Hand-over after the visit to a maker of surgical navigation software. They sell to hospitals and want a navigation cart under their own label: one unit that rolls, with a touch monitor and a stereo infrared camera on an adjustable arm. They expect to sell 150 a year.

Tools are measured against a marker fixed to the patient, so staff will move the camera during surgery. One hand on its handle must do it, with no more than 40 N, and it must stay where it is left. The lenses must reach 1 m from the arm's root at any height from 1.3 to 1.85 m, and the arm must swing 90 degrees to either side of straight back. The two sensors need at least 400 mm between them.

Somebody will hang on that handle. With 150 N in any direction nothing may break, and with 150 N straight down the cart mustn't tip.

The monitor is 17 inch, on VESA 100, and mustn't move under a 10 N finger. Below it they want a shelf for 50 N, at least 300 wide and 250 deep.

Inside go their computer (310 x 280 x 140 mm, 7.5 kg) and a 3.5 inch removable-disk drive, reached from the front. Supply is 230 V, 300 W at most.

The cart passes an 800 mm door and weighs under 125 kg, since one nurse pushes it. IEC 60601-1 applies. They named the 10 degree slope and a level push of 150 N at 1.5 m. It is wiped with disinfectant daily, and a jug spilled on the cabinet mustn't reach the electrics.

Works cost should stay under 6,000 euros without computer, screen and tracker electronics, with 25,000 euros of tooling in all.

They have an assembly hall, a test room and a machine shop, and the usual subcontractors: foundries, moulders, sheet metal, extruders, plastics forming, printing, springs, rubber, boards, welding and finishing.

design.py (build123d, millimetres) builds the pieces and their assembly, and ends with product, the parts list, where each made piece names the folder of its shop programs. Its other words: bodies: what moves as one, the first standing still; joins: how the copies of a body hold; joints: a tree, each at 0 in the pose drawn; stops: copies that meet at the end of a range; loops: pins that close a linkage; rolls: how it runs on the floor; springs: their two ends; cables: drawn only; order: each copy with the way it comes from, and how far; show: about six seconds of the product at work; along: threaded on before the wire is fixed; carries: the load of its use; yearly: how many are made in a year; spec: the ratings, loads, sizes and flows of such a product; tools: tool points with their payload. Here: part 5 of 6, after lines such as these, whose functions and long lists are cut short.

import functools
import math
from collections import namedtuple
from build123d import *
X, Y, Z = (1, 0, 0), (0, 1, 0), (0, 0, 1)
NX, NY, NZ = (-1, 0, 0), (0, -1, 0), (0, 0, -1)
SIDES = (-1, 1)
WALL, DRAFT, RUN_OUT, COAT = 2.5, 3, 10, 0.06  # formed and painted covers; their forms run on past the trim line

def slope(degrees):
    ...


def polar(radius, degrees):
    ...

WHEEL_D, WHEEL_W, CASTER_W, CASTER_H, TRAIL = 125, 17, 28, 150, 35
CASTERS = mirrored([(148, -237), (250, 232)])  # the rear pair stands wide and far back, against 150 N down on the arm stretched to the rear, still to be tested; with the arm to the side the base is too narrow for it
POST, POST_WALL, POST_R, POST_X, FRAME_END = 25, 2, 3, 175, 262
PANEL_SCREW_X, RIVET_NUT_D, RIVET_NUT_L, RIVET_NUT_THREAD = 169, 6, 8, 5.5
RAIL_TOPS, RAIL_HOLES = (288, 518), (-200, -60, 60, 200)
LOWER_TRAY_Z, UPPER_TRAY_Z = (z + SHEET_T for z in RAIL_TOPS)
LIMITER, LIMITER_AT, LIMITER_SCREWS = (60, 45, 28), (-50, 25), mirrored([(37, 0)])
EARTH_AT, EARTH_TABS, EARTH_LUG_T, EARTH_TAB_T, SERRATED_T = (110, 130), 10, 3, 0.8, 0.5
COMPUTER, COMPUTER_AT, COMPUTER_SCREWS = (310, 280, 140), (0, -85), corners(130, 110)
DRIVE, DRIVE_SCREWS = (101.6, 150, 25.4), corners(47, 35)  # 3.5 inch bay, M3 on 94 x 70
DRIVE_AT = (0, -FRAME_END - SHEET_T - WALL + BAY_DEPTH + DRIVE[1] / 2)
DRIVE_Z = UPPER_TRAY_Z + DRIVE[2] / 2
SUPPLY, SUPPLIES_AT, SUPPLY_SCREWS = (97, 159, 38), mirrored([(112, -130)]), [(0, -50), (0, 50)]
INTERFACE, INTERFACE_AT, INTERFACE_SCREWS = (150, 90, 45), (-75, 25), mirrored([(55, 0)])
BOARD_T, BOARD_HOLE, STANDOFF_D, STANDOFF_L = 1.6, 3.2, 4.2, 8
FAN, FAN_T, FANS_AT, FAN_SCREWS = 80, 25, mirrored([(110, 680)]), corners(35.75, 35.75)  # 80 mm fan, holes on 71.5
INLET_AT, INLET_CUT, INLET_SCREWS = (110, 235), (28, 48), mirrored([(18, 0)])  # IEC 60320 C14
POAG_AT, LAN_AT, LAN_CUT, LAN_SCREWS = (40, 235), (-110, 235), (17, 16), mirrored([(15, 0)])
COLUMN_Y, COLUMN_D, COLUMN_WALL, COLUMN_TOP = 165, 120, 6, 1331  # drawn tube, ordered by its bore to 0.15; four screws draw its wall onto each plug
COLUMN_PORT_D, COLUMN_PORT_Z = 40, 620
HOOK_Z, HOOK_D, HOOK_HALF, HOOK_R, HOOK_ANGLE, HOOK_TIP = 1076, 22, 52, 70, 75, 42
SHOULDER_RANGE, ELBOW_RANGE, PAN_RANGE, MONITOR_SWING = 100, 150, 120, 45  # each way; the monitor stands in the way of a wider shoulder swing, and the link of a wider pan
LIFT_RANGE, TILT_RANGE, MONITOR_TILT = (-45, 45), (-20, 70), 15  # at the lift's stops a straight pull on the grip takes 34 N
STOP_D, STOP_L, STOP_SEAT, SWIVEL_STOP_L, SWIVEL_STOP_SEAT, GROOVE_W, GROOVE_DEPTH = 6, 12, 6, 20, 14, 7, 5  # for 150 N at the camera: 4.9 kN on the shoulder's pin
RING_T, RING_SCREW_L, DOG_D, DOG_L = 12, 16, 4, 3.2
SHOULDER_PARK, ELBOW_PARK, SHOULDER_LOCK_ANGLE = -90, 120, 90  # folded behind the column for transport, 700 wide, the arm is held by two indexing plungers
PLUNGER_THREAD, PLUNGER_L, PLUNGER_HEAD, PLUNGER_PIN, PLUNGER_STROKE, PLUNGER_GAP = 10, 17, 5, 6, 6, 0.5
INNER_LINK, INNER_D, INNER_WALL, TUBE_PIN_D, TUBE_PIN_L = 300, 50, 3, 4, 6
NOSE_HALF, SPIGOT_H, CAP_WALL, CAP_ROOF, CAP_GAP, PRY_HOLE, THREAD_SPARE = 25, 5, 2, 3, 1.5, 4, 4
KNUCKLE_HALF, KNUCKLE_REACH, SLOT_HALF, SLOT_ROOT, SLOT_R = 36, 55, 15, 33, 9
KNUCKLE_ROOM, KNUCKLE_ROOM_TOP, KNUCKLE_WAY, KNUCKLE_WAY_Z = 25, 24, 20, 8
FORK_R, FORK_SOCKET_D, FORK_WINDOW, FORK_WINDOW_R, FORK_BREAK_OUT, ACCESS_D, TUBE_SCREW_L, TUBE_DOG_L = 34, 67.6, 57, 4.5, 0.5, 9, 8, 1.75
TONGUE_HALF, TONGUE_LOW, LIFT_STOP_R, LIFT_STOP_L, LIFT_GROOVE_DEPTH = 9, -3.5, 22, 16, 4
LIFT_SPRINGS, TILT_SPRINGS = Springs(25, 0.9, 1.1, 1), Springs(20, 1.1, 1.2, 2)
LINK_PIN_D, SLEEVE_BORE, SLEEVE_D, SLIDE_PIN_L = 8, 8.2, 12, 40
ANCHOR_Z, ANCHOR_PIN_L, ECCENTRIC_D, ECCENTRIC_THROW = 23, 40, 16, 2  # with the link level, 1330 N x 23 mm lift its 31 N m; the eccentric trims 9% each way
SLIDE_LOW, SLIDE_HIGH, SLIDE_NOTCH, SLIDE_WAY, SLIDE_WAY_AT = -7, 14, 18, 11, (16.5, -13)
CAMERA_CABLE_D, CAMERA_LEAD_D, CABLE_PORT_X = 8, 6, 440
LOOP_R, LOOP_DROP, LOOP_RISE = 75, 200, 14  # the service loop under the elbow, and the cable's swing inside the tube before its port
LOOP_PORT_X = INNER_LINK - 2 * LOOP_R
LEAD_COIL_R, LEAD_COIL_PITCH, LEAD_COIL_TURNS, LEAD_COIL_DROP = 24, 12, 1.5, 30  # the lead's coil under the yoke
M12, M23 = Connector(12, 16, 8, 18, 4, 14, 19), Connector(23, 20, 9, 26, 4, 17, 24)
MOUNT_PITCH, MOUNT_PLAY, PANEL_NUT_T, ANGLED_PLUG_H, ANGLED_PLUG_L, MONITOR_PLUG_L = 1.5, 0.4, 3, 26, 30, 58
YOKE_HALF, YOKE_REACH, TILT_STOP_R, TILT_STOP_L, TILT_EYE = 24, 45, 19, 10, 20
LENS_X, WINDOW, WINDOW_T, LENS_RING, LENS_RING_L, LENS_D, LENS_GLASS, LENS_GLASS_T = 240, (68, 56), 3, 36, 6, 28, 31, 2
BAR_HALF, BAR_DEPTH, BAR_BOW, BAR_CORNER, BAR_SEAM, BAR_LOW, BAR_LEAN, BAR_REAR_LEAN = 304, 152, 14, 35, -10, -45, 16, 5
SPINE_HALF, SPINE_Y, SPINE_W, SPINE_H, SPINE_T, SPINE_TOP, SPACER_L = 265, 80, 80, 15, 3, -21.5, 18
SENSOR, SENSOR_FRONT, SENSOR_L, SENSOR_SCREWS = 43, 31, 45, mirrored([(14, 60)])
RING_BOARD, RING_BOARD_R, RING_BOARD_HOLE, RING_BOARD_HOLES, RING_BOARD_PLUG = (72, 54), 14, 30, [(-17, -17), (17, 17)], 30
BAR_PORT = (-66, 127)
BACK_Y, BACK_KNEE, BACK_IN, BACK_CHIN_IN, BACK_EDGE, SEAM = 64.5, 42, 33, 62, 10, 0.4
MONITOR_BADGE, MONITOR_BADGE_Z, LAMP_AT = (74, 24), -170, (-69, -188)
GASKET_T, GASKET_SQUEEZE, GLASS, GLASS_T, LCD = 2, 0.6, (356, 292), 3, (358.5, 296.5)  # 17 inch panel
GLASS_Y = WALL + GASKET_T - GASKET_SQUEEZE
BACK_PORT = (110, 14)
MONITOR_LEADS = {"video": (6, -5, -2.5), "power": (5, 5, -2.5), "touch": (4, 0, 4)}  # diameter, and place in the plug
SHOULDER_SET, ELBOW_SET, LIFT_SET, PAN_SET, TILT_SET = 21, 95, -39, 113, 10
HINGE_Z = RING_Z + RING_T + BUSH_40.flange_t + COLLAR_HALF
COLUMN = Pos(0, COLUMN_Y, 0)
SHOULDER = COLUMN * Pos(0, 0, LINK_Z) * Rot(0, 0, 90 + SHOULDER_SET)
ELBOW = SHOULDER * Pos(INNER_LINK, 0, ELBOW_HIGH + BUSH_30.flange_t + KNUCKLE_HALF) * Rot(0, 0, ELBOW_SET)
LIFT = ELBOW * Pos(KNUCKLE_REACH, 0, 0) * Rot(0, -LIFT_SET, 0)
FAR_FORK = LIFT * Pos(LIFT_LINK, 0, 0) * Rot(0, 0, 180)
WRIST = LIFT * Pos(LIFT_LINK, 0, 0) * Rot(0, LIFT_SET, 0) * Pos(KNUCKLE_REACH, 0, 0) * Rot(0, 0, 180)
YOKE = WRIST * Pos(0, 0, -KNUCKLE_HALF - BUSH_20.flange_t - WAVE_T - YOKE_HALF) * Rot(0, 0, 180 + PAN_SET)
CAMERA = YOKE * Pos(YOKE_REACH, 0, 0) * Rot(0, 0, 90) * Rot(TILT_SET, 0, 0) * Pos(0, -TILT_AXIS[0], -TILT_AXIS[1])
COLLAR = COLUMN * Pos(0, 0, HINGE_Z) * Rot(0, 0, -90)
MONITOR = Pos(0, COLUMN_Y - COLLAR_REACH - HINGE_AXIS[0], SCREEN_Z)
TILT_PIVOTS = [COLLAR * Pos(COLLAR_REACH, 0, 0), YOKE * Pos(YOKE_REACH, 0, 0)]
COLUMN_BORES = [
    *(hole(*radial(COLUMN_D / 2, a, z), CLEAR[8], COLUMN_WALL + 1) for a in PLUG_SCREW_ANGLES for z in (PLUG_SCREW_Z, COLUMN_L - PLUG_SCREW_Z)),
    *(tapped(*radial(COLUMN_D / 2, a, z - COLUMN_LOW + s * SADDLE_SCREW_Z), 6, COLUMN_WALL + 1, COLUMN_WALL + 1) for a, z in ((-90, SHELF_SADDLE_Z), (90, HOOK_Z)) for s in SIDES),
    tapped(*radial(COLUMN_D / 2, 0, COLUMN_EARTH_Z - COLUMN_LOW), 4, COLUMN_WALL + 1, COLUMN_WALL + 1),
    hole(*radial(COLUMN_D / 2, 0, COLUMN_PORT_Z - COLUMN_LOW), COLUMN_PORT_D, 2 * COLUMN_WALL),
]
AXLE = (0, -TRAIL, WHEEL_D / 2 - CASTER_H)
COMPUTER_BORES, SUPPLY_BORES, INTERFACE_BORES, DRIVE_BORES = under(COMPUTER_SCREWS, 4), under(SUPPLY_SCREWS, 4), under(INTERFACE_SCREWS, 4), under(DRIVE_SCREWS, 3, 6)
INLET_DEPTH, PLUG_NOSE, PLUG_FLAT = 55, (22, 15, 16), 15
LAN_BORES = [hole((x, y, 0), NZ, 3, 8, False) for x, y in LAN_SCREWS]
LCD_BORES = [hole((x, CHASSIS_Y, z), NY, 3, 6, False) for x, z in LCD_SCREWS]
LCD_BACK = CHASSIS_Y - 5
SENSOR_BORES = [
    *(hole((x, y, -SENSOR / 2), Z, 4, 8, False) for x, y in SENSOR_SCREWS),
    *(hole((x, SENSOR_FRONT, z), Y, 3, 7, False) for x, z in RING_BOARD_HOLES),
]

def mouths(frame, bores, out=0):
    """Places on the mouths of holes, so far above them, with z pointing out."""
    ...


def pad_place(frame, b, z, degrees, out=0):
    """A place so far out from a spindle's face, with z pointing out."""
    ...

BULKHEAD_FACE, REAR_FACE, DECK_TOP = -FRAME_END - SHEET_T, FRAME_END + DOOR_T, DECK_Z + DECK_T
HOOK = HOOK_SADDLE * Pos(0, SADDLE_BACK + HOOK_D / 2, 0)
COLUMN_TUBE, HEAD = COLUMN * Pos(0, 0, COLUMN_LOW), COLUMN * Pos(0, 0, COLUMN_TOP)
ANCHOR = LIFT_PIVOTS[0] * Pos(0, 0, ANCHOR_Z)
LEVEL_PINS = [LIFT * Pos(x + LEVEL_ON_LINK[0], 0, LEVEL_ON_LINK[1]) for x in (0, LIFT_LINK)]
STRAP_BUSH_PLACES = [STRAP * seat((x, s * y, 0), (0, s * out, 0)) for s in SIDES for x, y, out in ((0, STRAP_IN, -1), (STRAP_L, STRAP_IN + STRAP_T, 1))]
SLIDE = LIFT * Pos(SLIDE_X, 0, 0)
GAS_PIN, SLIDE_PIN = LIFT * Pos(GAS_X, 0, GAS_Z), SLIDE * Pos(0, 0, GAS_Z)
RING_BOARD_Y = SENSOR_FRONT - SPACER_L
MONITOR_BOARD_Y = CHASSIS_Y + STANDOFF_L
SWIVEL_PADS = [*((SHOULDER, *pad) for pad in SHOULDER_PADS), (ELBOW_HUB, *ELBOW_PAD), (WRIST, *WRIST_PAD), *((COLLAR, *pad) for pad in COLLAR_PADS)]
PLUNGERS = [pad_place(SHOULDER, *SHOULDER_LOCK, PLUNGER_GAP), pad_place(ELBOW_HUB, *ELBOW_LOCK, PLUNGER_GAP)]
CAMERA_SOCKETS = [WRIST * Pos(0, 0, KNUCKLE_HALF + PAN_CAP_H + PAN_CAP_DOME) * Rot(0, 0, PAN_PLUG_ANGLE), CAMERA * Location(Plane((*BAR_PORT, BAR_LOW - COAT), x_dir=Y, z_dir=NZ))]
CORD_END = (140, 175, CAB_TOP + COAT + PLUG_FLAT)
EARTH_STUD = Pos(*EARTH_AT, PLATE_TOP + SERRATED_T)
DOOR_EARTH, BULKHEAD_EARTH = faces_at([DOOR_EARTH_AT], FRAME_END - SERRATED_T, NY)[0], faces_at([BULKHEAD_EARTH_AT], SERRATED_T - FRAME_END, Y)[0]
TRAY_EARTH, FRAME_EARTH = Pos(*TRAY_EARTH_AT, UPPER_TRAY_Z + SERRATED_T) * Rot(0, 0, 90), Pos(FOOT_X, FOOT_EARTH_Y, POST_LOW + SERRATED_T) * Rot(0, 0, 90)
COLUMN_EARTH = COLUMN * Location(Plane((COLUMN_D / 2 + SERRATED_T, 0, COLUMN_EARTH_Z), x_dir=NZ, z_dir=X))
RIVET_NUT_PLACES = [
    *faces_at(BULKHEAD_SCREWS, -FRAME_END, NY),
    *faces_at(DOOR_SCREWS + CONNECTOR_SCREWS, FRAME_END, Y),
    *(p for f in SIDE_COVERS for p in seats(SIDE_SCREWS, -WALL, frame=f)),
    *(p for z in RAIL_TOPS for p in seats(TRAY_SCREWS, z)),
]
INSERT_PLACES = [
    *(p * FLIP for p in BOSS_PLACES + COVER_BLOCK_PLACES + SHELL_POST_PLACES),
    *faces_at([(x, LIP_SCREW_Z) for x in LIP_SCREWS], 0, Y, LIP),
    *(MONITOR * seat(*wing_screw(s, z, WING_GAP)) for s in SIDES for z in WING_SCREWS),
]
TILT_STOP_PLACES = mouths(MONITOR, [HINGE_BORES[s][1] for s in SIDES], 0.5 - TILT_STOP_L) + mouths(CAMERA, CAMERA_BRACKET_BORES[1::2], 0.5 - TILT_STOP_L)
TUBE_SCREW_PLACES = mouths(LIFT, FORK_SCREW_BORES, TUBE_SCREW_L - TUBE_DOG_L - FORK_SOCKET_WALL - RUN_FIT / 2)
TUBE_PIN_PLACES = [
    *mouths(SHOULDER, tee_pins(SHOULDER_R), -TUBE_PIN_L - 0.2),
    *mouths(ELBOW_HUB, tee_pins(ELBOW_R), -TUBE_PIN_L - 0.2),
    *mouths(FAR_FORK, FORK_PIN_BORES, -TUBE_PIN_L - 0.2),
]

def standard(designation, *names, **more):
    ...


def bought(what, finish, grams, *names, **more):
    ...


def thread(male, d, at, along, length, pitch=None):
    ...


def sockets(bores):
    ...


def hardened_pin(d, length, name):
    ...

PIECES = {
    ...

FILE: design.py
    **bought("tracker interface controller 12 V 25 W, RS-232", "light grey paint", 700, "Tracker interface", threads=sockets(INTERFACE_BORES)),
    **bought("medical power supply 230 V to 12 V 100 W", "aluminium", 560, "DC supply", threads=sockets(SUPPLY_BORES)),
    **bought("medical toroidal isolation transformer 230 V 600 VA with earth screen and thermal fuse", "black plastic", 5600, "Isolation transformer"),
    **bought("inrush current limiter 230 V 16 A", "black plastic", 110, "Inrush limiter"),
    **bought("earth terminal with ten 6.3 tabs, for M6", "brass", 18, "Earth lug", material="brass"),
    **bought("earth terminal with one 6.3 tab, for M4", "brass", 1, "Earth tab", material="brass"),
    **bought("earth terminal with three 6.3 tabs, for M4", "brass", 1.5, "Tray earth tab", material="brass"),
    **bought("fan 80 x 25, 12 V 2 W", "black plastic", 85, "Fan"),
    **bought("IEC C14 mains inlet with two fuses T4A and medical filter, 250 V", "black plastic", 90, "Mains inlet"),
    **bought("IEC C13 plug of the mains cord, 250 V 10 A", "black plastic", 35, "Appliance plug"),
    **bought("CEE 7/7 plug of the mains cord, 250 V 16 A", "black plastic", 45, "Wall plug"),
    **bought("two-pole lit rocker switch 250 V 16 A", "#0f5a3a plastic", 18, "Mains switch"),

    **bought("equipotential earth pin DIN 42801", "nickel", 9, "Equipotential pin", material="brass", threads=[thread(True, 6, (0, 0, 0), NZ, 14)]),
    **bought("RJ45 network isolator socket 4 kV", "light grey plastic", 25, "Network isolator", threads=sockets(LAN_BORES)),
    **bought("17 inch LCD module 1280 x 1024, 12 V 25 W", "#15181e plastic", 1900, "LCD module", threads=sockets(LCD_BORES)),
    **bought("17 inch touch sensor glass, 3 mm, grey tinted", "#20242a glass", 780, "Touch glass", material="glass"),
    **bought("LCD video controller board 12 V 5 W", "green plastic", 90, "Video board"),
    **bought("backlight inverter board 12 V 2 W", "green plastic", 70, "Backlight inverter"),
    **bought("touch controller board USB 5 V 0.5 W", "green plastic", 35, "Touch controller"),
    **bought("infrared camera module with 28 mm lens, 5 V 1.5 W", "black paint", 170, "Image sensor", threads=sockets(SENSOR_BORES)),
    **bought("stereo tracker controller board with image processor, 12 V 6 W", "green plastic", 110, "Tracker processor"),
    **bought("infrared-passing filter glass 31 x 2", "#1d3038 glass", 4, "Lens window", material="glass"),
    **hardened_pin(STOP_D, SWIVEL_STOP_L, "Swivel stop pin"), **hardened_pin(STOP_D, STOP_L, "Stop pin"), **hardened_pin(STOP_D, LIFT_STOP_L, "Lift stop pin"), **hardened_pin(LINK_PIN_D, 2 * TONGUE_HALF, "Gas spring pin"),
    **hardened_pin(LINK_PIN_D, 2 * NOSE_HALF, "Link pin"), **hardened_pin(LINK_PIN_D, ANCHOR_PIN_L, "Anchor pin"), **hardened_pin(LINK_PIN_D, SLIDE_PIN_L, "Slide pin"),
    **bought("push-on retaining washer for an 8 mm shaft, 15 x 1.3", "blackened steel", 0.3, "Strap retainer", material="spring steel"),
    **bought("support ring DIN 988 S 12 x 18 x 1.2", "steel", 1.3, "Lift support ring", material="spring steel"),
    **bought("support ring DIN 988 S 10 x 16 x 1.2", "steel", 1.1, "Tilt support ring", material="spring steel"),
    **bought("polyurethane spring 6 x 4, 95 Shore A, 250 N at 3.5", "amber rubber", 0.1, "Pad spring", material="rubber"),
    **bought("dog-point set screw ISO 4028 M6x16, 45H", "blackened steel", 2.4, "Ring screw", material="steel", threads=[thread(True, 6, (0, 0, 0), NZ, RING_SCREW_L - DOG_L)]),
    **bought("dog-point set screw ISO 4028 M6x8, 45H", "zinc steel", 1.1, "Tube screw", material="steel", threads=[thread(True, 6, (0, 0, 0), NZ, TUBE_SCREW_L - TUBE_DOG_L)]),
    **bought("rivet nut M4, small head, for a 6 mm hole", "zinc steel", 1.2, "Rivet nut", material="steel", threads=[thread(False, 4, (0, 0, -RIVET_NUT_L), Z, RIVET_NUT_THREAD)]),
    **standard("LED 3", "Power lamp", finish="#1c2a1c plastic"),
    **standard("ISO4762 M8x20", "Base bolt"), **standard("ISO4762 M8x80", "Transformer bolt"), **standard("ISO7380 M8x20", "Column screw"),
    **standard("ISO7380 M6x12", "Earth stud", "Beam screw"), **standard("ISO7380 M4x35", "Fan screw"),
    **standard("ISO7380 M6x30", "Clamp screw", "Clamp bolt", "Saddle screw"), **standard("ISO7380 M6x35", "Hook screw"),
    **standard("ISO7380 M4x8", "Front panel screw", "Lower cover screw", "Limiter screw", "Unit screw", "Lip screw", "Chassis screw", "Rear shell screw", "Earth tab screw", "Carrier screw"),
    **standard("ISO7380 M4x10", "Bulkhead screw", "Side cover screw", "Rear screw", "Tray screw", "Top cover screw", "Sensor screw", "Wing screw", "Earth screw"), **standard("ISO7380 M4x12", "Spine screw", "VESA screw"),
    **standard("ISO7380 M3x6", "Isolator screw", "Drive screw", "Board screw", "LCD screw"), **standard("ISO7380 M3x10", "Inlet screw", "Camera screw", "Elbow plug screw"),
    **standard("ISO4026 M8x8", "Friction screw"), **standard("ISO4026 M4x5", "Eccentric screw"),
    **standard("ISO2338 6x10", "Tilt stop pin"), **standard("ISO2338 4x6", "Tube pin"), **standard("ISO2338 3x8", "Sensor pin"), **standard("ROD M8x40", "Grip stud"),
    **standard("ISO10511 M3", "Inlet nut"), **standard("ISO10511 M4", "Shelf nut", "Fan nut", "Earth tab nut"), **standard("ISO7040 M6", "Clamp nut", "Earth nut", "Tilt brake nut"), **standard("ISO7040 M8", "Lift brake nut"),
    **standard("ISO7089 M8", "Washer", "Lift brake washer"), **standard("ISO7089 M6", "Clamp washer", "Tilt brake washer"), **standard("INSERT M4x8", "Insert"),
    **standard("CLINCH M4", "Clinch nut"), **standard("STANDOFF M3x8", "Standoff"), **standard("STANDOFF M3x12", "Carrier standoff"),
}


# ---------------------------------------------------------------- bodies and joints


def n(name, first=1, last=None):
    """The copies of a piece from first to last."""
    return [f"{name}-{k}" for k in range(first, (last or first) + 1)]


def one(*names):
    return [f"{name}-1" for name in names]


def point(frame, p=(0, 0, 0)):
    return [round(v, 4) for v in (frame * Pos(p)).position]


def way(frame, direction):
    return [round(v, 6) for v in (frame * Pos(direction)).position - frame.position]


def pivot_stack(kind):
    """The pieces of a pair of sprung pivots from the inside out, each with the first copy of its pair."""
    springs = [(f"{kind} disc spring", 1 + 2 * k) for k in range({"Lift": LIFT_SPRINGS, "Tilt": TILT_SPRINGS}[kind].count)]
    return [(f"{kind} support ring", 1), *springs, (f"{kind} pivot", 1), (f"{kind} cap", 1)]


def pivot_set(kind):
    return [c for name, k in pivot_stack(kind) for c in n(name, k, k + 1)]


def brake_set(kind):
    """The pieces of a brake from the inside out."""
    return [f"{kind} {c}" for c in ("brake stud-1", "keyed washer-1", "brake spring-1", "brake spring-2", "keyed washer-2", "brake washer-1", "brake nut-1", "brake cap-1")]


def plain_pivot(kind):
    """The pivot across from a brake."""
    return [f"{kind} pivot-3", f"{kind} cap-3"]


def pads(first, last=None):
    return [c for name in ("Friction pad", "Pad spring", "Friction screw") for c in n(name, first, last)]


CORNERS = ("front left", "front right", "rear left", "rear right")
BODIES = {
    "frame": one("Base plate"),
    **{f"{c} caster": n("Caster body", k) for k, c in enumerate(CORNERS, 1)},
    **{f"{c} wheel": n("Caster wheels", k) for k, c in enumerate(CORNERS, 1)},
    "inner link": one("Shoulder hub", "Inner tube", "Elbow hub", "Elbow plug", "Loop bush") + pads(1, 3) + [c for name in ("Shoulder bush", "Elbow bush", "Elbow plug screw", "Plunger body") for c in n(name, 1, 2)] + n("Tube pin", 1, 4),
    "shoulder lock": n("Plunger pin", 1),
    "elbow lock": n("Plunger pin", 2),
    "elbow knuckle": one("Elbow knuckle", "Elbow spindle", "Elbow nut", "Strap sleeve", "Link pin", "Anchor pin") + n("Swivel stop pin", 2) + n("Balance eccentric", 1, 2) + n("Eccentric screw", 1, 2) + n("Rod sleeve", 1, 2) + one("Lift friction disc") + brake_set("Lift") + plain_pivot("Lift"),
    "lifting link": one("Link fork", "Wrist fork", "Lift tube", "Cable bush", "Gas spring pin") + n("Lift bush", 1, 4) + n("Tube screw", 1, 4) + n("Tube pin", 5, 6) + n("Lift stop pin", 1, 2),
    "spring slide": one("Spring slide", "Slide pin") + n("Strap retainer", 1, 2),
    "gas spring body": one("Gas spring body"),
    "gas spring rod": one("Gas spring rod"),
    "left strap": n("Spring strap", 1) + n("Strap bush", 1, 2),
    "right strap": n("Spring strap", 2) + n("Strap bush", 3, 4),
    "levelling rod": one("Levelling rod") + n("Eye bush", 1, 2),
    "wrist": one("Wrist knuckle", "Pan cap", "Camera socket", "Camera plug") + n("Pan bush", 1, 2) + n("Link pin", 2) + pads(4) + pivot_set("Lift"),
    "yoke": one("Camera yoke", "Pan stub", "Wave washer", "Thrust ring", "Pan nut", "Camera friction disc", "Tilt balance spring", "Spring arbor") + n("Swivel stop pin", 3) + brake_set("Tilt") + plain_pivot("Tilt"),
    "camera": one("Camera bracket", "Spine block", "Shell carrier", "Camera socket nut", "Tracker spine", "Camera grip", "Grip stud", "Tracker processor", "Camera top shell", "Camera bottom shell", "Camera fascia", "Camera blue panel")
    + [c for name in ("Image sensor", "Illuminator board", "Shell post", "Filter window", "Lens ring", "Lens window", "Lens seal") for c in n(name, 1, 2)] + n("Camera socket", 2) + n("Camera plug", 2)
    + n("Spine screw", 1, 8) + n("Sensor screw", 1, 4) + n("Sensor pin", 1, 4) + n("Carrier screw", 1, 6) + n("Carrier standoff", 1, 4) + n("Camera spacer", 1, 8) + n("Camera screw", 1, 12)
    + n("Insert", 17, 18) + n("Tilt bush", 3, 4) + n("Tilt stop pin", 3, 4),
    "monitor collar": one("Monitor collar", "Shoulder cap", "Shoulder grommet") + n("Collar bush", 1, 2) + pads(5, 6) + n("Monitor friction disc", 1, 2) + pivot_set("Tilt"),
    "monitor": one("Left hinge bracket", "Right hinge bracket", "Monitor chassis", "LCD module", "Touch glass", "Video board", "Backlight inverter", "Touch controller", "Bezel", "Monitor badge", "Pushing sign", "Power lamp", "Left wing", "Right wing", "Rear shell", "Monitor socket", "Monitor socket nut", "Monitor plug", "Hood")
    + [c for name in ("VESA screw", "VESA post", "Shell spacer", "Chassis screw", "LCD screw", "Wing screw", "Rear shell screw") for c in n(name, 1, 4)]
    + n("Wing pad", 1, 6) + n("Screen gasket", 1, 2) + n("Cover boss", 9, 12) + n("Insert", 9, 12) + n("Insert", 22, 25) + n("Clinch nut", 5, 12) + n("Standoff", 5, 16) + n("Board screw", 5, 16) + n("Tilt bush", 1, 2) + n("Tilt stop pin", 1, 2),
}


def hinge(name, on, moves, frame, axis, travel=None, **more):
    return {"name": name, "type": "hinge", "on": on, "moves": moves, "at": point(frame), "axis": way(frame, axis), **({"range": travel} if travel else {}), **more}


def span(ends, now):
    return [v - now for v in ends]


# The arm is placed by hand and has no guard against itself: each range is free in the pose that "after" names, and in others the camera bar can meet link, column or monitor before the stop.
# For transport the arm is folded to its park angles, where the two plungers drop into the spindles. Their springs and rests are inside the bought units.
# The casters' brakes are inside the bought units, and stand released.
STRAIGHT_PAN = {"pan": -PAN_SET}
PARKED = {"shoulder": SHOULDER_PARK - SHOULDER_SET, "elbow": ELBOW_PARK - ELBOW_SET}
LOCKS = {f"{name} lock": [f"Plunger pin-{k}", f"Plunger body-{k}"] for k, name in enumerate(("shoulder", "elbow"), 1)}
JOINTS = [
    hinge("shoulder", "frame", "inner link", SHOULDER, Z, span((-SHOULDER_RANGE, SHOULDER_RANGE), SHOULDER_SET), after={"elbow": -ELBOW_SET}, holds_by=["Friction pad-1", "Shoulder spindle-1"]),
    hinge("elbow", "inner link", "elbow knuckle", ELBOW, Z, span((-ELBOW_RANGE, ELBOW_RANGE), ELBOW_SET), after={**STRAIGHT_PAN, "lift": 40 - LIFT_SET}, holds_by=["Friction pad-3", "Elbow spindle-1"]),
    hinge("lift", "elbow knuckle", "lifting link", LIFT, NY, span(LIFT_RANGE, LIFT_SET), after=STRAIGHT_PAN, holds_by=["Lift friction disc-1", "Link fork-1"]),
    hinge("levelling", "lifting link", "wrist", FAR_FORK, Y),
    hinge("levelling rod", "elbow knuckle", "levelling rod", LEVEL_PINS[0], NY),
    *(hinge(f"{side} strap", "elbow knuckle", f"{side} strap", ANCHOR, NY) for side in ("left", "right")),
    {"name": "spring slide", "type": "slide", "on": "lifting link", "moves": "spring slide", "at": point(SLIDE), "axis": way(LIFT, X)},
    hinge("gas spring eye", "lifting link", "gas spring body", GAS_PIN, Y),
    {"name": "gas spring", "type": "slide", "on": "gas spring body", "moves": "gas spring rod", "at": point(SLIDE_PIN), "axis": way(LIFT, X)},
    hinge("pan", "wrist", "yoke", YOKE, Z, span((-PAN_RANGE, PAN_RANGE), PAN_SET), after={"elbow": -ELBOW_SET}, holds_by=["Friction pad-4", "Pan stub-1"]),
    hinge("camera tilt", "yoke", "camera", TILT_PIVOTS[1], Y, span(TILT_RANGE, TILT_SET), after=STRAIGHT_PAN, holds_by=["Camera friction disc-1", "Camera bracket-1"]),
    hinge("monitor swivel", "frame", "monitor collar", COLLAR, Z, [-MONITOR_SWING, MONITOR_SWING], after={"elbow": -ELBOW_SET}, holds_by=["Friction pad-5", "Shoulder spindle-1"]),
    hinge("monitor tilt", "monitor collar", "monitor", TILT_PIVOTS[0], Y, [-MONITOR_TILT, MONITOR_TILT], holds_by=["Monitor friction disc-1", "Left hinge bracket-1"]),
    *({"name": name, "type": "slide", "on": "inner link", "moves": name, "at": point(place), "axis": way(place, NZ), "range": [0, PLUNGER_STROKE], "after": PARKED, "holds_by": pair} for (name, pair), place in zip(LOCKS.items(), PLUNGERS)),
    *(hinge(f"{c} swivel", "frame", f"{c} caster", Pos(*at, CASTER_H - 10), Z) for c, at in zip(CORNERS, CASTERS)),
    *(hinge(f"{c} wheel", f"{c} caster", f"{c} wheel", Pos(*at, CASTER_H) * Pos(AXLE), X) for c, at in zip(CORNERS, CASTERS)),
]
STOPS = {
    "shoulder": ["Swivel stop pin-1", "Shoulder hub-1"], "elbow": ["Swivel stop pin-2", "Elbow hub-1"], "lift": ["Lift stop pin-2", "Elbow knuckle-1"], "pan": ["Swivel stop pin-3", "Wrist knuckle-1"],
    "camera tilt": ["Tilt stop pin-3", "Camera yoke-1"], "monitor swivel": ["Stop pin-1", "Monitor collar-1"], "monitor tilt": ["Tilt stop pin-1", "Monitor collar-1"], **LOCKS,
}


def joined(how, host, *guests):
    return [[g, host, how] for copies in guests for g in copies]


def paired(how, hosts, guests):
    return [[g, h, how] for h, g in zip(hosts, guests)]


JOINS = [
    # The frame has MIG fillet welds
    *paired("weld", n("Frame foot", 1, 2) * 2, n("Frame post", 1, 4)), *joined("weld", "Deck-1", n("Frame post", 1, 4)),
    *paired("weld", n("Frame post", 1, 2) * 2, n("Frame rail", 1, 4)), *paired("weld", n("Frame post", 3, 4) * 2, n("Frame rail", 1, 4)),
    *joined("weld", "Shelf-1", n("Shelf stud", 1, 4)),  # stud welds
    # Rivet nuts are set after coating; their bulge behind the wall is left out
    *paired("crimp", [f"Frame post-{k}" for k in (1, 2) * 3 + (3, 4) * 5 + (3, 1) * 3 + (2, 4) * 3] + n("Frame rail", 1, 2) * 2 + n("Frame rail", 3, 4) * 2, n("Rivet nut", 1, len(RIVET_NUT_PLACES))),
    *joined("press", "Bulkhead-1", n("Clinch nut", 1, 4)), *joined("press", "Upper tray-1", n("Standoff", 1, 4)), *joined("press", "Monitor chassis-1", n("Clinch nut", 5, 12), n("Standoff", 5, 16)),
    *joined("press", "Shell carrier-1", n("Carrier standoff", 1, 4)), *joined("press", "Tracker spine-1", n("Sensor pin", 1, 4)),
    # Knurled inserts are pressed in hot
    *paired("press", n("Cover boss", 1, 12) + n("Cover block", 1, 4) + n("Shell post", 1, 2) + one("Shelf lip") * 3 + one("Left wing") * 2 + one("Right wing") * 2, n("Insert", 1, 25)),
    *joined("glue", "Top cover-1", n("Cover boss", 1, 4)), *joined("glue", "Blue band-1", n("Cover boss", 5, 8)),
    ["Blue band-1", "Top cover-1", "glue"],  # with polyurethane sealant, to one watertight lid
    *joined("glue", "Lower cover-1", n("Cover block", 1, 4), one("Cabinet badge")),
    *joined("glue", "Bezel-1", n("Cover boss", 9, 12), one("Monitor badge", "Pushing sign", "Power lamp")),
    *joined("glue", "Left wing-1", n("Wing pad", 1, 3)), *joined("glue", "Right wing-1", n("Wing pad", 4, 6)),
    *joined("glue", "Touch glass-1", n("Screen gasket", 1, 2)), ["Screen gasket-2", "LCD module-1", "glue"],
    ["Hood-1", "Rear shell-1", "glue"],  # it slips over the monitor, and hook-and-loop tape holds it
    ["Mains switch-1", "Front panel-1", "snap"], ["Wall plug-1", "Top cover-1", "rests"],
    ["Appliance plug-1", "Mains inlet-1", "press"],  # only its contacts' springs hold it
    *paired("press", one("Column", "Column", "Shoulder cap", "Lift tube", "Inner tube"), one("Column bush", "Column seal", "Shoulder grommet", "Cable bush", "Loop bush")),  # rubber grommets are buttoned in by hand
    *joined("clamp", "Column-1", n("Column clamp", 1, 2)),
    *paired("press", one("Column head", "Elbow knuckle", "Camera yoke"), one("Shoulder spindle", "Elbow spindle", "Pan stub")),
    *paired("press", one("Column head", "Elbow knuckle", "Camera yoke", "Stop ring", "Link fork", "Link fork"), n("Swivel stop pin", 1, 3) + one("Stop pin") + n("Lift stop pin", 1, 2)),
    *paired("press", one("Left hinge bracket", "Right hinge bracket", "Camera bracket", "Camera bracket") * 2, n("Tilt stop pin", 1, 4) + n("Tilt bush", 1, 4)),
    *joined("press", "Shoulder hub-1", n("Shoulder bush", 1, 2), n("Tube pin", 1, 2)), *joined("press", "Elbow hub-1", n("Elbow bush", 1, 2), n("Tube pin", 3, 4)),
    *joined("press", "Monitor collar-1", n("Collar bush", 1, 2), one("Shoulder cap")), *joined("press", "Wrist knuckle-1", n("Pan bush", 1, 2), one("Pan cap"), n("Link pin", 2)),
    *joined("press", "Link fork-1", n("Lift bush", 1, 2), one("Gas spring pin")), *joined("press", "Wrist fork-1", n("Lift bush", 3, 4), n("Tube pin", 5, 6)),
    # Tubes are bonded with epoxy and cross-pinned, all but the root of the lift tube
    *joined("glue", "Inner tube-1", one("Shoulder hub", "Elbow hub")), ["Wrist fork-1", "Lift tube-1", "glue"],
    # Friction discs are bonded on, located by a pin in the pivot's thread
    *paired("glue", one("Elbow knuckle", "Camera yoke", "Monitor collar", "Monitor collar"), one("Lift friction disc", "Camera friction disc") + n("Monitor friction disc", 1, 2)),
    *joined("press", "Levelling rod-1", n("Eye bush", 1, 2)), ["Link pin-1", "Elbow knuckle-1", "press"], *joined("press", "Anchor pin-1", n("Balance eccentric", 1, 2)), *joined("press", "Slide pin-1", one("Spring slide"), n("Strap retainer", 1, 2)),
    *joined("press", "Spring strap-1", n("Strap bush", 1, 2)), *joined("press", "Spring strap-2", n("Strap bush", 3, 4)),
    *paired("snap", n("Lift pivot", 1, 3) + n("Tilt pivot", 1, 3) + n("Lift keyed washer", 2) + n("Tilt keyed washer", 2), n("Lift cap", 1, 3) + n("Tilt cap", 1, 3) + one("Lift brake cap", "Tilt brake cap")),
    *joined("glue", "Camera top shell-1", one("Camera fascia", "Camera blue panel"), n("Shell post", 1, 2)), *joined("glue", "Camera fascia-1", n("Filter window", 1, 2), one("Camera blue panel")),
    *paired("glue", n("Filter window", 1, 2) + n("Lens ring", 1, 2), n("Lens ring", 1, 2) + n("Lens window", 1, 2)), *paired("glue", n("Lens ring", 1, 2), n("Lens seal", 1, 2)),
]


# ---------------------------------------------------------------- order of assembly

WORLD = Location()


def put(copies, direction=None, travel=30, frame=WORLD):
    return {"put": [copies] if isinstance(copies, str) else copies, **({"from": way(frame, direction), "travel": travel} if direction else {})}


def put_along(copies, frame, *moves):
    return {"put": [copies] if isinstance(copies, str) else copies, "path": [way(frame, m) for m in moves]}


def each(copies, places, travel=30, direction=Z):
    return [put(c, direction, travel, p) for c, p in zip(copies, places)]


def from_sides(name, first, last):
    """Screws that are reached through the open sides of the frame; left and right alternate."""
    return [put_along(n(name, first, last)[k::2], WORLD, (0, 0, 25), (s * 100, 0, 0)) for k, s in enumerate(SIDES)]


def group(name, *steps):
    return {"group": name, "steps": list(steps)}


def both(name, first, frame, travel=30):
    """A pair that goes in from the two ends of a pivot."""
    return [put(f"{name}-{first + k}", (0, s, 0), travel, frame) for k, s in enumerate(SIDES)]


def pivots(kind, frame):
    return [step for name, k in pivot_stack(kind) for step in both(name, k, frame)]


def brake(kind, frame):
    return [*(put(c, NY, 30, frame) for c in plain_pivot(kind)), *(put(c, Y, 45, frame) for c in brake_set(kind))]


def earth_point(frame, *copies):
    return [put(c, Z, 15, frame) for c in copies]


def bushes(name, frame):
    return [put(f"{name}-1", NZ, 100, frame), put(f"{name}-2", Z, 30, frame)]


def strap_in(k):
    bushed = group(f"strap {k}", put(f"Spring strap-{k}"), *each(n("Strap bush", 2 * k - 1, 2 * k), STRAP_BUSH_PLACES[2 * k - 2:], 10))
    return [bushed, put(f"@strap {k}", Z, 40)]


def pads_in(*numbers):
    return [put(c, Z, 30, pad_place(*SWIVEL_PADS[k - 1])) for k in numbers for c in pads(k)]


def plunger_in(k):
    return put(n("Plunger body", k) + n("Plunger pin", k), Z, 30, PLUNGERS[k - 1])


# Caster stems, pivots, set screws, plungers and the grip's stud go in with medium thread lock, the brake studs with strong.
# The camera is hung on and taken off at the top stop too, so the link can't spring up.
# Camera and monitor are closed and tested as units, and plug in. The arm's cables are drawn in as the steps go, with their crimp contacts on, and these then click into their housings.
# The camera's cable and lead are laid without twist with shoulder, elbow and pan in the middle of their ranges; then the slit grommets are buttoned in round the cable.
ORDER = [
    group("welded frame", put("Frame post-1"), put(n("Frame rail", 1) + n("Frame rail", 3), Y), put("Frame post-3", Y), put("Frame foot-1", NZ), put("Deck-1", Z),
          put(n("Frame post", 2) + n("Frame post", 4), NZ), put(n("Frame rail", 2) + n("Frame rail", 4), X, 40), put("Frame foot-2", NZ), *each(n("Rivet nut", 1, len(RIVET_NUT_PLACES)), RIVET_NUT_PLACES, 12),
          *earth_point(FRAME_EARTH, "Earth tab washer-5", "Earth tab-4", "Earth tab screw-2")),
    put("Base plate-1"),
    *(put(n("Caster stem", k) + n("Caster body", k) + n("Caster wheels", k), NZ) for k in range(1, 5)),
    put("Column socket-1", Z), put(n("Base bolt", 9, 12), Z),
    put("Isolation transformer-1", Z), put("Washer-1", Z), put("Transformer bolt-1", Z, 90), put("Inrush limiter-1", Z), put(n("Limiter screw", 1, 2), Z), *earth_point(EARTH_STUD, "Earth stud washer-1", "Earth lug-1", "Earth stud-1"),
    put("@welded frame", Z, 100), *from_sides("Base bolt", 1, 8),
    group("front wall", put("Bulkhead-1"), put(n("Clinch nut", 1, 4), Y), put("Earth screw-2", NY), *earth_point(BULKHEAD_EARTH, "Earth tab washer-2", "Earth tab-2", "Earth tab nut-2")),
    put("@front wall", NY), put(n("Bulkhead screw", 1, 6), NY),
    group("bay panel", put("Front panel-1"), put("Mains switch-1", NY)), put("@bay panel", NY, 40), put(n("Front panel screw", 1, 4), NY),
    group("bowed cover", put("Lower cover-1"), put("Cabinet badge-1", NY), put(n("Cover block", 1, 4), Y), put(n("Insert", 13, 16), Y)), put("@bowed cover", NY), put(n("Lower cover screw", 1, 4), Y),
    put("Column-1", Z, 620), put("Column bush-1", X), *earth_point(COLUMN_EARTH, "Earth tab washer-4", "Earth tab-3", "Earth tab screw-1"), *each(n("Column screw", 1, 8)[::2], mouths(COLUMN_TUBE, COLUMN_BORES[:8:2])),
    put("Column clamp-1", Y, 90), put("Column clamp-2", NY, 90), put("Clamp screw-1", Y, 40), put("Clamp screw-2", NY, 40), put(n("Clamp bolt", 1, 4), Z),
    *(put_along([f"{name}-{k}" for k in pair], WORLD, (0, 0, -30), (s * 200, 0, 0)) for name in ("Clamp washer", "Clamp nut") for s, pair in zip(SIDES, ((1, 4), (2, 3)))),
    group("lid", put("Top cover-1"), put("Blue band-1", Z, 100), put(n("Cover boss", 1, 8), NZ, 100), put(n("Insert", 1, 8), NZ)),
    put("@lid", Z, 650), put(n("Top cover screw", 1, 8), NZ), put("Column seal-1", Z, 560),
    group("supply tray", put("Upper tray-1"), put(n("Standoff", 1, 4), NZ), put("Earth screw-3", NZ), *earth_point(TRAY_EARTH, "Earth tab washer-3", "Tray earth tab-1", "Earth tab nut-3"),
          put("Distribution board-1", Z), put(n("Board screw", 1, 4), Z), put(n("DC supply", 1, 2) + one("Tracker interface", "Disk drive"), Z), put(n("Unit screw", 5, 10) + n("Drive screw", 1, 4), NZ)),
    put_along("@supply tray", WORLD, (0, 14, 0), (0, 0, 20), (420, 0, 0)), *from_sides("Tray screw", 5, 8),
    group("computer tray", put("Lower tray-1"), put("Computer-1", Z), put(n("Unit screw", 1, 4), NZ)),
    put_along("@computer tray", WORLD, (0, 0, 20), (420, 0, 0)), *from_sides("Tray screw", 1, 4),
    put("Left side cover-1", NX, 110), put("Right side cover-1", X, 110), put(n("Side cover screw", 1, 6), NX), put(n("Side cover screw", 7, 12), X),
    put("Saddle-1", NY), put(n("Saddle screw", 1, 2), NY, 40), put("Shelf beam-1", Z, 70), put(n("Beam screw", 1, 2), X), put(n("Beam screw", 3, 4), NX),
    group("shelf", put("Shelf-1"), put(n("Shelf stud", 1, 4), NZ), group("lip", put("Shelf lip-1"), put(n("Insert", 19, 21), Y)), put("@lip", NY), put(n("Lip screw", 1, 3), Y)),
    put("@shelf", Z), put(n("Shelf washer", 1, 4), NZ, 15), put(n("Shelf nut", 1, 4), NZ, 15),
    put("Saddle-2", Y), put(n("Saddle screw", 3, 4), Y, 40), put("Hook bar-1", Y, 120), put(n("Hook screw", 1, 2), Y, 40),
    group("head", put("Column head-1"), put("Shoulder spindle-1", NZ, 240), put("Swivel stop pin-1", Z)), put("@head", Z, 60), *each(n("Column screw", 1, 8)[1::2], mouths(COLUMN_TUBE, COLUMN_BORES[1:8:2])),
    group("inner link", put("Shoulder hub-1"), put("Inner tube-1", X, 40, SHOULDER), put("Elbow hub-1", X, 40, SHOULDER), *each(n("Tube pin", 1, 4), TUBE_PIN_PLACES), *bushes("Shoulder bush", SHOULDER), *bushes("Elbow bush", SHOULDER)),
    put("@inner link", Z, 200), *pads_in(1, 2), plunger_in(1),
    put("Stop ring-1", Z, 100), put("Stop pin-1", Z), put("Ring screw-1", Y),
    group("collar", put("Monitor collar-1"), *bushes("Collar bush", COLLAR), *both("Monitor friction disc", 1, COLLAR)), put("@collar", Z, 100), *pads_in(5, 6), put("Shoulder nut-1", Z), put("Shoulder cap-1", Z), put("Shoulder grommet-1", Z),
    group("spring arm", put("Elbow knuckle-1"), put("Elbow spindle-1", NZ, 40), put("Swivel stop pin-2", NZ),
          group("rod", put("Levelling rod-1"), put(n("Eye bush", 1, 2), Y, 20, LIFT)), put("@rod", X, 60, LIFT), put(n("Rod sleeve", 1, 2), NZ), put("Link pin-1", Y, 60, LIFT),
          *strap_in(1), *strap_in(2), put("Strap sleeve-1", Z, 40), group("anchor", put("Anchor pin-1"), put("Balance eccentric-1", NY, 20, LIFT)), put("@anchor", NY, 60, LIFT),
          put("Balance eccentric-2", Y, 20, LIFT), put(n("Eccentric screw", 1, 2), Z), put("Lift friction disc-1", Y, 30, LIFT),
          group("root fork", put("Link fork-1"), *both("Lift bush", 1, LIFT)), put("@root fork", X, 640, LIFT), *both("Lift stop pin", 1, LIFT), *brake("Lift", LIFT),
          put_along(one("Gas spring body", "Gas spring rod"), LIFT, (50, 0, 0), (0, 0, 50)), put("Gas spring pin-1", Y, 50, LIFT),
          put_along("Spring slide-1", LIFT, (20, 0, 0), (0, 0, 70)), put("Slide pin-1", Y, 40, LIFT), *both("Strap retainer", 1, LIFT),
          group("tube", put("Wrist fork-1"), *both("Lift bush", 3, FAR_FORK), put("Lift tube-1", NX, 40, LIFT), *each(n("Tube pin", 5, 6), TUBE_PIN_PLACES[4:])),
          put("@tube", X, 540, LIFT), *each(n("Tube screw", 1, 4), TUBE_SCREW_PLACES), put("Cable bush-1", NY, 20, LIFT),
          group("wrist", put("Wrist knuckle-1"), *bushes("Pan bush", WRIST)), put("@wrist", X, 80, LIFT),
          put("Link pin-2", Y, 70, LIFT), *pivots("Lift", WRIST),
          group("yoke", put("Camera yoke-1"), put("Pan stub-1", NZ, 150), put("Swivel stop pin-3", Z), put("Wave washer-1", Z, 100), put("Camera friction disc-1", Y, 30, YOKE)), put("@yoke", NZ, 110),
          put("Thrust ring-1", Z), put("Pan nut-1", Z), put("Pan cap-1", Z), put("Camera socket-1", Z), put("Camera plug-1", Z), *pads_in(4)),
    put("@spring arm", Z, 110), put("Elbow nut-1", NZ, 80), put("Elbow plug-1", NZ), put(n("Elbow plug screw", 1, 2), NZ), put("Loop bush-1", NZ, 20), *pads_in(3), plunger_in(2),
    group("camera", put("Spine block-1"), group("carrier", put("Shell carrier-1"), put(n("Carrier standoff", 1, 4), Z, 30, CAMERA)), put("@carrier", Z, 30, CAMERA), put(n("Carrier screw", 1, 4), Z, 30, CAMERA),
          group("bench", put("Tracker spine-1"), put(n("Sensor pin", 1, 4), Z, 30, CAMERA), put(n("Image sensor", 1, 2) + n("Camera spacer", 1, 4), Z, 30, CAMERA), put(n("Sensor screw", 1, 4), NZ, 30, CAMERA)),
          put("@bench", Z, 30, CAMERA), put(n("Spine screw", 1, 4), Z, 30, CAMERA), put("Tracker processor-1", Z, 30, CAMERA), put(n("Camera screw", 1, 4), Z, 30, CAMERA),
          put(n("Camera spacer", 5, 8), NY, 30, CAMERA), put(n("Illuminator board", 1, 2), NY, 30, CAMERA), put(n("Camera screw", 5, 8), NY, 30, CAMERA),
          group("camera roof", put("Camera top shell-1"), put(n("Shell post", 1, 2), NZ, 90, CAMERA), put(n("Insert", 17, 18), NZ, 30, CAMERA), put("Camera fascia-1", NY, 30, CAMERA),
                put_along("Camera blue panel-1", CAMERA, (0, -20, 20)), put(n("Filter window", 1, 2), NY, 30, CAMERA), put(n("Lens ring", 1, 2), NY, 30, CAMERA), put(n("Lens window", 1, 2), Y, 20, CAMERA), put(n("Lens seal", 1, 2), Y, 20, CAMERA)),
          put_along("@camera roof", CAMERA, (0, -1.5, 0), (0, 0, 100)), put(n("Carrier screw", 5, 6), NZ, 30, CAMERA),
          group("camera floor", put("Camera bottom shell-1"), put("Camera socket-2", NZ, 30, CAMERA), put("Camera socket nut-1", Z, 30, CAMERA)), put("@camera floor", NZ, 50, CAMERA), put(n("Camera screw", 9, 12), NZ, 30, CAMERA),
          group("camera mount", put("Camera bracket-1"), *both("Tilt bush", 3, YOKE)), put("@camera mount", NZ, 30, CAMERA), put(n("Spine screw", 5, 8) + one("Grip stud"), NZ, 30, CAMERA), put("Camera grip-1", NZ, 40, CAMERA)),
    group("coil", put("Spring arbor-1"), put("Tilt balance spring-1", Y, 40, YOKE)), put("@coil", X, 60, YOKE),
    put("@camera", NY, 50, CAMERA), *brake("Tilt", YOKE), *each(n("Tilt stop pin", 3, 4), TILT_STOP_PLACES[2:]), put("Camera plug-2", NZ, 30, CAMERA),
    group("monitor", put("Bezel-1"), put(one("Monitor badge", "Pushing sign"), NY), put(n("Cover boss", 9, 12) + one("Power lamp"), Y), put(n("Insert", 9, 12), Y),
          group("left wing", put("Left wing-1"), *each(n("Insert", 22, 23), INSERT_PLACES[21:]), put(n("Wing pad", 1, 3), NY)), put("@left wing", NX, 40),
          group("right wing", put("Right wing-1"), *each(n("Insert", 24, 25), INSERT_PLACES[23:]), put(n("Wing pad", 4, 6), NY)), put("@right wing", X, 40), *each(n("Wing screw", 1, 4), INSERT_PLACES[21:]),
          group("display", put("Monitor chassis-1"), put(n("Clinch nut", 5, 12) + n("Standoff", 5, 16), NY), put("LCD module-1", NY), put(n("LCD screw", 1, 4), Y), put("Screen gasket-2", NY), put("Touch glass-1", NY), put("Screen gasket-1", NY),
                put(one("Video board", "Backlight inverter", "Touch controller"), Y), put(n("Board screw", 5, 16) + n("VESA post", 1, 4) + n("Shell spacer", 1, 4), Y)),
          put("@display", Y, 40), put(n("Chassis screw", 1, 4), Y), group("back", put("Rear shell-1"), put("Monitor socket-1", Y), put("Monitor socket nut-1", NY)),
          put("@back", Y, 50), put(n("Rear shell screw", 1, 4), Y), put("Hood-1", Y, 60)),
    put("Left hinge bracket-1", NX), put("Right hinge bracket-1", X), *both("Tilt bush", 1, COLLAR), *each(n("Tilt stop pin", 1, 2), TILT_STOP_PLACES), *pivots("Tilt", COLLAR),
    put("@monitor", NY, 60), put(n("VESA screw", 1, 4), Y), put("Monitor plug-1", Y),
    group("connectors", put("Connector plate-1"), put(one("Mains inlet", "Equipotential pin"), Y, 60), put("Network isolator-1", NY), put(n("Inlet screw", 1, 2) + n("Isolator screw", 1, 2), Y), put("Earth stud washer-2", NY), put(n("Inlet nut", 1, 2) + one("Earth nut"), NY, 70)),
    group("door", put("Rear door-1"), put(n("Fan", 1, 2), NY), put(n("Fan screw", 1, 8) + one("Earth screw"), Y, 40), put(n("Fan nut", 1, 8), NY, 15), *earth_point(DOOR_EARTH, "Earth tab washer-1", "Earth tab-1", "Earth tab nut-1")),
    put("@connectors", Y, 70), put("@door", Y, 40), put(n("Rear screw", 1, 10), Y),
    put("Appliance plug-1", Y), put("Wall plug-1", Z, 60),
]


# ---------------------------------------------------------------- cables


def on(body, frame, *points, radius=None):
    return [(body, Vector(point(frame, p)), radius) for p in points]


def fixed(*points):
    return on("frame", WORLD, *points)


def cable(d, finish, line, radius=None):
    """A cable along a line of corners, each rounded to four diameters where there is room."""
    ways = [b[1] - a[1] for a, b in zip(line, line[1:])]
    through = [(line[0][0], line[0][1], ways[0])]
    for k, ((body, corner, own), before, after) in enumerate(zip(line[1:], ways, ways[1:])):
        room = min(before.length * (0.95 if k == 0 else 0.48), after.length * (0.95 if k == len(ways) - 2 else 0.48))
        reach = min(max((own or radius or 4 * d) * slope(before.get_angle(after) / 2), d), room)
        through += [(body, corner - before.normalized() * reach, before), (body, corner + after.normalized() * reach, after)]
    through.append((line[-1][0], line[-1][1], ways[-1]))
    return {"d": d, "finish": finish, "through": [[body, [round(v, 2) for v in p], [round(v, 4) for v in w.normalized()]] for body, p, w in through]}


def over_hook(degrees):
    """Where the mains cord lies on the right hook, so far round its bend, and the direction outward."""
    out = Vector(*polar(1, 90 - degrees), 0)
    return Vector(point(HOOK, (HOOK_HALF, -HOOK_R, HOOK_D / 2 + 4))) + out * HOOK_R, out


def cord_tail(degrees):
    """The last turn bellies out to the side, and falls to the wall plug."""
    top, out = over_hook(degrees)
    return [top - out * 30 + Vector(0, 0, -80), top - out * 24, top + out * 30, top + out * 105 + Vector(0, 0, -95), Vector(CORD_END) + Vector(0, 60, 0), CORD_END]


def cord_turn(degrees, drop, belly):
    top, out = over_hook(degrees)
    return [top + out * 24, top - out * 24, top - out * 38 + Vector(belly[0], 0, -0.5 * drop), top - out * 30 + Vector(0, 0, -drop), top + out * 30 + Vector(0, 0, -drop), top + out * 38 + Vector(belly[1], 0, -0.35 * drop)]


def earth_lead(tab, height, *line):
    """Up from a tab of the main earth lug, and on along a line."""
    x, y, z = point(EARTH_STUD, (*polar(14, 360 * tab / EARTH_TABS), EARTH_LUG_T))
    return cable(3, EARTH, fixed((x, y, z), (x, y, height), *line))


def on_tab(frame, degrees=0, rise=25):
    """The way down onto an earth tab."""
    return [point(frame, (*polar(9.5, degrees), z)) for z in (rise, EARTH_TAB_T)]


def monitor_lead(name, start, lane):
    """From the cabinet up the column and the spindle, over the cap and into the monitor's plug."""
    (x, y), (d, across, up) = lane, MONITOR_LEADS[name]
    return cable(d, BLACK, [
        *fixed(*start, (100 + 3 * x, COLUMN_Y + y, COLUMN_PORT_Z + across), (x, COLUMN_Y + y, COLUMN_PORT_Z + across)),
        *on("monitor collar", COLUMN, (x, y, HINGE_Z + 95 - across), (BACK_PORT[0] + across, y, HINGE_Z + 95 - across)),
        *on("monitor", MONITOR, *((BACK_PORT[0] + across, depth, BACK_PORT[1] + up) for depth in (165, BACK_Y + MONITOR_PLUG_L))),
    ], 3.5 * d)


def lead_coil():
    """Corners of the lead's coil in the yoke's frame, a quarter turn apart. It starts on the pan axis, and lies to the side of the camera's plug."""
    r = (LEAD_COIL_R + 1) * math.sqrt(2)
    return [Vector(*polar(r, 90 + 90 * k), -LEAD_COIL_PITCH * k / 4) + Vector(0, -r, -YOKE_HALF - LEAD_COIL_DROP) for k in range(round(4 * LEAD_COIL_TURNS) + 1)]


BLACK, GREY_LEAD, EARTH, RED = "black rubber", "grey rubber", "#9cb82a plastic", "red plastic"

PAIR = ((RED, -1.25), ("black plastic", 1.25))
COMPUTER_REAR, SUPPLY_TOP, SUPPLY_REAR = COMPUTER_AT[1] + COMPUTER[1] / 2, UPPER_TRAY_Z + SUPPLY[2], SUPPLIES_AT[0][1] + SUPPLY[1] / 2
INLET_BACK, SWITCH_BACK, DIST_TOP, SOCKET_BACK = REAR_FACE - INLET_DEPTH, BULKHEAD_FACE - WALL + 26, RAIL_TOPS[1] + STANDOFF_L + BOARD_T, BACK_Y - M23.mount_l
PART_Y, PROCESSOR_TOP = MONITOR_BOARD_Y + BOARD_T + 8, SPINE_TOP + SPACER_L + BOARD_T + 4

# Rail            Source                                       Loads, each on a cable of its own
# 230 V, 2.6 A    inlet, fuses, two-pole switch, limiter       isolation transformer; the switch is the only stop, since no axis is driven
# 230 V, 2.6 A    isolation transformer                        computer (which powers the disk drive and the touch controller), both DC supplies
# 12 V, 8 A       right DC supply, fused distribution board    monitor 3 A (video board, LCD, inverter, lamp), two fans 0.2 A each
# 12 V, 8 A       left DC supply, tracker interface            camera 1.2 A (processor, two image sensors, two illuminator rings)
# Earth           inlet, stud on the base plate                frame, bulkhead, rear door, column, equipotential pin, computer, the transformer's screen, upper tray and from it both DC supplies
# A mains or 12 V cable that is drawn as one holds both its leads. Each earth point is bare metal under a serrated washer.
# The camera's cable hangs in a loop of 330 behind the wrist, of which the link takes about 270 at its top stop; a lead goes on through the pan stub.
# Both are torsion cable (PUR, four pairs, served shield) rated 360 degrees a metre each way. Only the grommets in the inner tube and the lift tube grip the cable.
# Shoulder: the cable hangs free down the column. Elbow: it drops through the spindle and the lid into a free service loop, which rises to the inner tube's grommet.
# Pan: under the yoke the lead has a heat-set coil, which winds and unwinds like a clock spring.
# Inside the cabinet the cables are tied to the frame; the ties are left out
CABLES = [
    cable(7, BLACK, fixed((INLET_AT[0], REAR_FACE + 38, INLET_AT[1]), (INLET_AT[0], 345, INLET_AT[1]), (85, 300, 820), *(p for turn in ((14, 215, (0, 0)), (24, 235, (8, -6)), (34, 200, (-6, 0)), (44, 225, (-12, -22))) for p in cord_turn(*turn)), *cord_tail(72)), 60),
    cable(6, BLACK, fixed((118, INLET_BACK, 245), (118, 180, 245), (135, 180, 613), (134, SWITCH_BACK, 613))),
    cable(6, BLACK, fixed((134, SWITCH_BACK, 629), (145, 115, 629), (145, 115, 215), (120, 25, 182), (LIMITER_AT[0] + LIMITER[0] / 2, 25, 182))),
    cable(6, BLACK, fixed((-50, LIMITER_AT[1] - LIMITER[1] / 2, 185), (-50, -55, 185))),
    cable(7, BLACK, fixed((-75, -110, 195), (-125, -110, 195), (-125, 125, 195), (-125, 125, 330), (-125, COMPUTER_REAR, 330))),
    *(cable(5, BLACK, fixed((s * 72, -130, 212), (s * 153, -130, 212), (s * 153, 140, 212), (s * 153, 140, 595), (s * 140, -70, 595), (s * 140, -70, SUPPLY_TOP))) for s in SIDES),
    earth_lead(0, 290, (104.5, 170, 335), *on_tab(DOOR_EARTH, rise=42)),
    earth_lead(1, 198, *on_tab(FRAME_EARTH, rise=19.5)),
    earth_lead(2, 220, (102, INLET_BACK, 220)),
    earth_lead(3, 240.5, *on_tab(COLUMN_EARTH)),
    earth_lead(4, 205, (85, 200, 225), (POAG_AT[0], 232, POAG_AT[1]), (POAG_AT[0], REAR_FACE - 14, POAG_AT[1])),
    earth_lead(5, 200, (53, -57, 200)),
    earth_lead(6, 250, *on_tab(BULKHEAD_EARTH, rise=60)),
    earth_lead(7, 310, (106, COMPUTER_REAR, 310)),
    earth_lead(8, 580, *on_tab(TRAY_EARTH, rise=60)),
    *(cable(3, EARTH, fixed(*on_tab(TRAY_EARTH, -120 * s, 35)[::-1], (s * (SUPPLIES_AT[1][0] - SUPPLY[0] / 2), -72, UPPER_TRAY_Z + 30))) for s in SIDES),
    cable(4, RED, fixed((85, SUPPLY_REAR, 535), (85, -25, 535), (85, -3, DIST_TOP + 2))),
    cable(4, RED, fixed((-100, SUPPLY_REAR, 540), (-100, INTERFACE_AT[1] - INTERFACE[1] / 2, 540))),
    *(cable(2, colour, fixed((110 + k, 43, DIST_TOP), (110 + k, 43, 680), (110 + k, FRAME_END - FAN_T + 1, 680))) for colour, k in PAIR),
    *(cable(2, colour, fixed((97 + k, 43, DIST_TOP), (97 + k, 43, 700 + k), (-110, 43, 700 + k), (-110, 150, 680 + k), (-110, FRAME_END - FAN_T + 1, 680 + k))) for colour, k in PAIR),
    cable(5, GREY_LEAD, fixed((-80, COMPUTER_REAR, 400), (-80, 115, 400), (-80, 115, 590), (-20, -55, 590), (-20, -55, DRIVE_Z), (-20, DRIVE_AT[1] + DRIVE[1] / 2, DRIVE_Z))),
    cable(5, GREY_LEAD, fixed((-105, COMPUTER_REAR, 380), (-105, 115, 380), (-105, 115, 542), (-105, INTERFACE_AT[1] + INTERFACE[1] / 2, 542))),
    cable(5, GREY_LEAD, fixed((-105, COMPUTER_REAR, 350), (-110, 170, 350), (-110, 170, LAN_AT[1]), (-110, FRAME_END - 40, LAN_AT[1]))),
    monitor_lead("video", [(85, COMPUTER_REAR, 400), (85, 120, 400), (118, 160, 440)], (6, -5)),
    monitor_lead("power", [(66, 43, DIST_TOP), (66, 43, 560), (82, 160, 560)], (-6, -5)),
    monitor_lead("touch", [(100, COMPUTER_REAR, 370), (100, 156, 370)], (0, -9)),
    *(cable(3, colour, on("monitor", MONITOR, (x, SOCKET_BACK, BACK_PORT[1] - 3), (x, 44, BACK_PORT[1] - 3), (x, 39, -11))) for colour, x in ((GREY_LEAD, 106), (RED, 114))),
    cable(3, GREY_LEAD, on("monitor", MONITOR, (110, SOCKET_BACK, BACK_PORT[1] + 4), (110, 44, BACK_PORT[1] + 4), (60, 50, 10), (-110, 54, -5), (-110, PART_Y, -5))),
    cable(CAMERA_CABLE_D, "#3a3c3f rubber", [
        *fixed((-30, 45, UPPER_TRAY_Z + INTERFACE[2]), (-30, 45, 640), (120, 70, 640), (120, COLUMN_Y + 7, COLUMN_PORT_Z), (0, COLUMN_Y + 7, COLUMN_PORT_Z)),
        *on("frame", SHOULDER, (-3, 0, -160), (-3, 0, 0)),
        *on("inner link", SHOULDER, (LOOP_PORT_X, 0, LOOP_RISE)), *on("inner link", SHOULDER, (LOOP_PORT_X, 0, -LOOP_DROP), (INNER_LINK, 0, -LOOP_DROP), radius=LOOP_R),
        *on("elbow knuckle", ELBOW, (-2, 0, KNUCKLE_WAY_Z), (KNUCKLE_REACH - 10, 4, KNUCKLE_WAY_Z - 1)),
        *on("lifting link", LIFT, (20, 9.8, -2), (42, 11, -5.5), (75, *SLIDE_WAY_AT), (330, *SLIDE_WAY_AT), (CABLE_PORT_X - 60, 12, 0), (CABLE_PORT_X, 12, 0), (CABLE_PORT_X, -75, 0)),
        *on("wrist", WRIST, (145, 75, -15), (82, 52, -15)), *on("wrist", CAMERA_SOCKETS[0], (88, 0, ANGLED_PLUG_H), (ANGLED_PLUG_L, 0, ANGLED_PLUG_H)),
    ], 30),
    cable(CAMERA_LEAD_D, "#3a3c3f rubber", [
        *on("wrist", CAMERA_SOCKETS[0], (0, 0, -M12.mount_l)), *on("yoke", YOKE, *lead_coil()),
        *on("camera", CAMERA_SOCKETS[1], (100, 0, ANGLED_PLUG_H), (ANGLED_PLUG_L, 0, ANGLED_PLUG_H)),
    ], LEAD_COIL_R),
    cable(5, GREY_LEAD, on("camera", CAMERA, (*BAR_PORT, BAR_LOW + M12.mount_l), (*BAR_PORT, 30), (-30, 110, PROCESSOR_TOP + 4))),
    *(cable(4, GREY_LEAD, on("camera", CAMERA, (s * 78, SPINE_Y - 5, PROCESSOR_TOP), (s * 120, SPINE_Y - 5, PROCESSOR_TOP), (s * 180, 60, 0), (s * (LENS_X - SENSOR / 2), 60, 0))) for s in SIDES),
    *(cable(2.5, RED, on("camera", CAMERA, (s * 30, SPINE_Y - 34, PROCESSOR_TOP), (s * 30, 30, PROCESSOR_TOP), (s * (LENS_X - RING_BOARD_PLUG), 30, 0), (s * (LENS_X - RING_BOARD_PLUG), RING_BOARD_Y, 0))) for s in SIDES),
    cable(3, GREY_LEAD, on("monitor", MONITOR, (110, 35, -11), (110, 35, 50), (110, LCD_BACK, 50))),
    cable(3, RED, on("monitor", MONITOR, (80, 38, -52), (68, 45, -52), (68, 50, 60), (69, PART_Y, 90))),
    cable(3, "white plastic", on("monitor", MONITOR, (-73, 38, 95), (-110, 38, 95), (-110, LCD_BACK, 95))),
    cable(2, GREY_LEAD, on("monitor", MONITOR, (-110, 38, -1), (-110, 38, 30), (-110, 21.5, 30), (-110, 21.5, 153), (-110, GLASS_Y + 1.5, 153), (-110, GLASS_Y + 1.5, GLASS[1] / 2)), 6),
    *(cable(1.2, colour, on("monitor", MONITOR, (110 + k, 38, -129), (110 + k, 34, -150 - k), (LAMP_AT[0] + k, 31, -165 - k), (LAMP_AT[0] + k, 29, LAMP_AT[1]), (LAMP_AT[0] + k / 2, WALL + 4, LAMP_AT[1]))) for colour, k in PAIR),
]
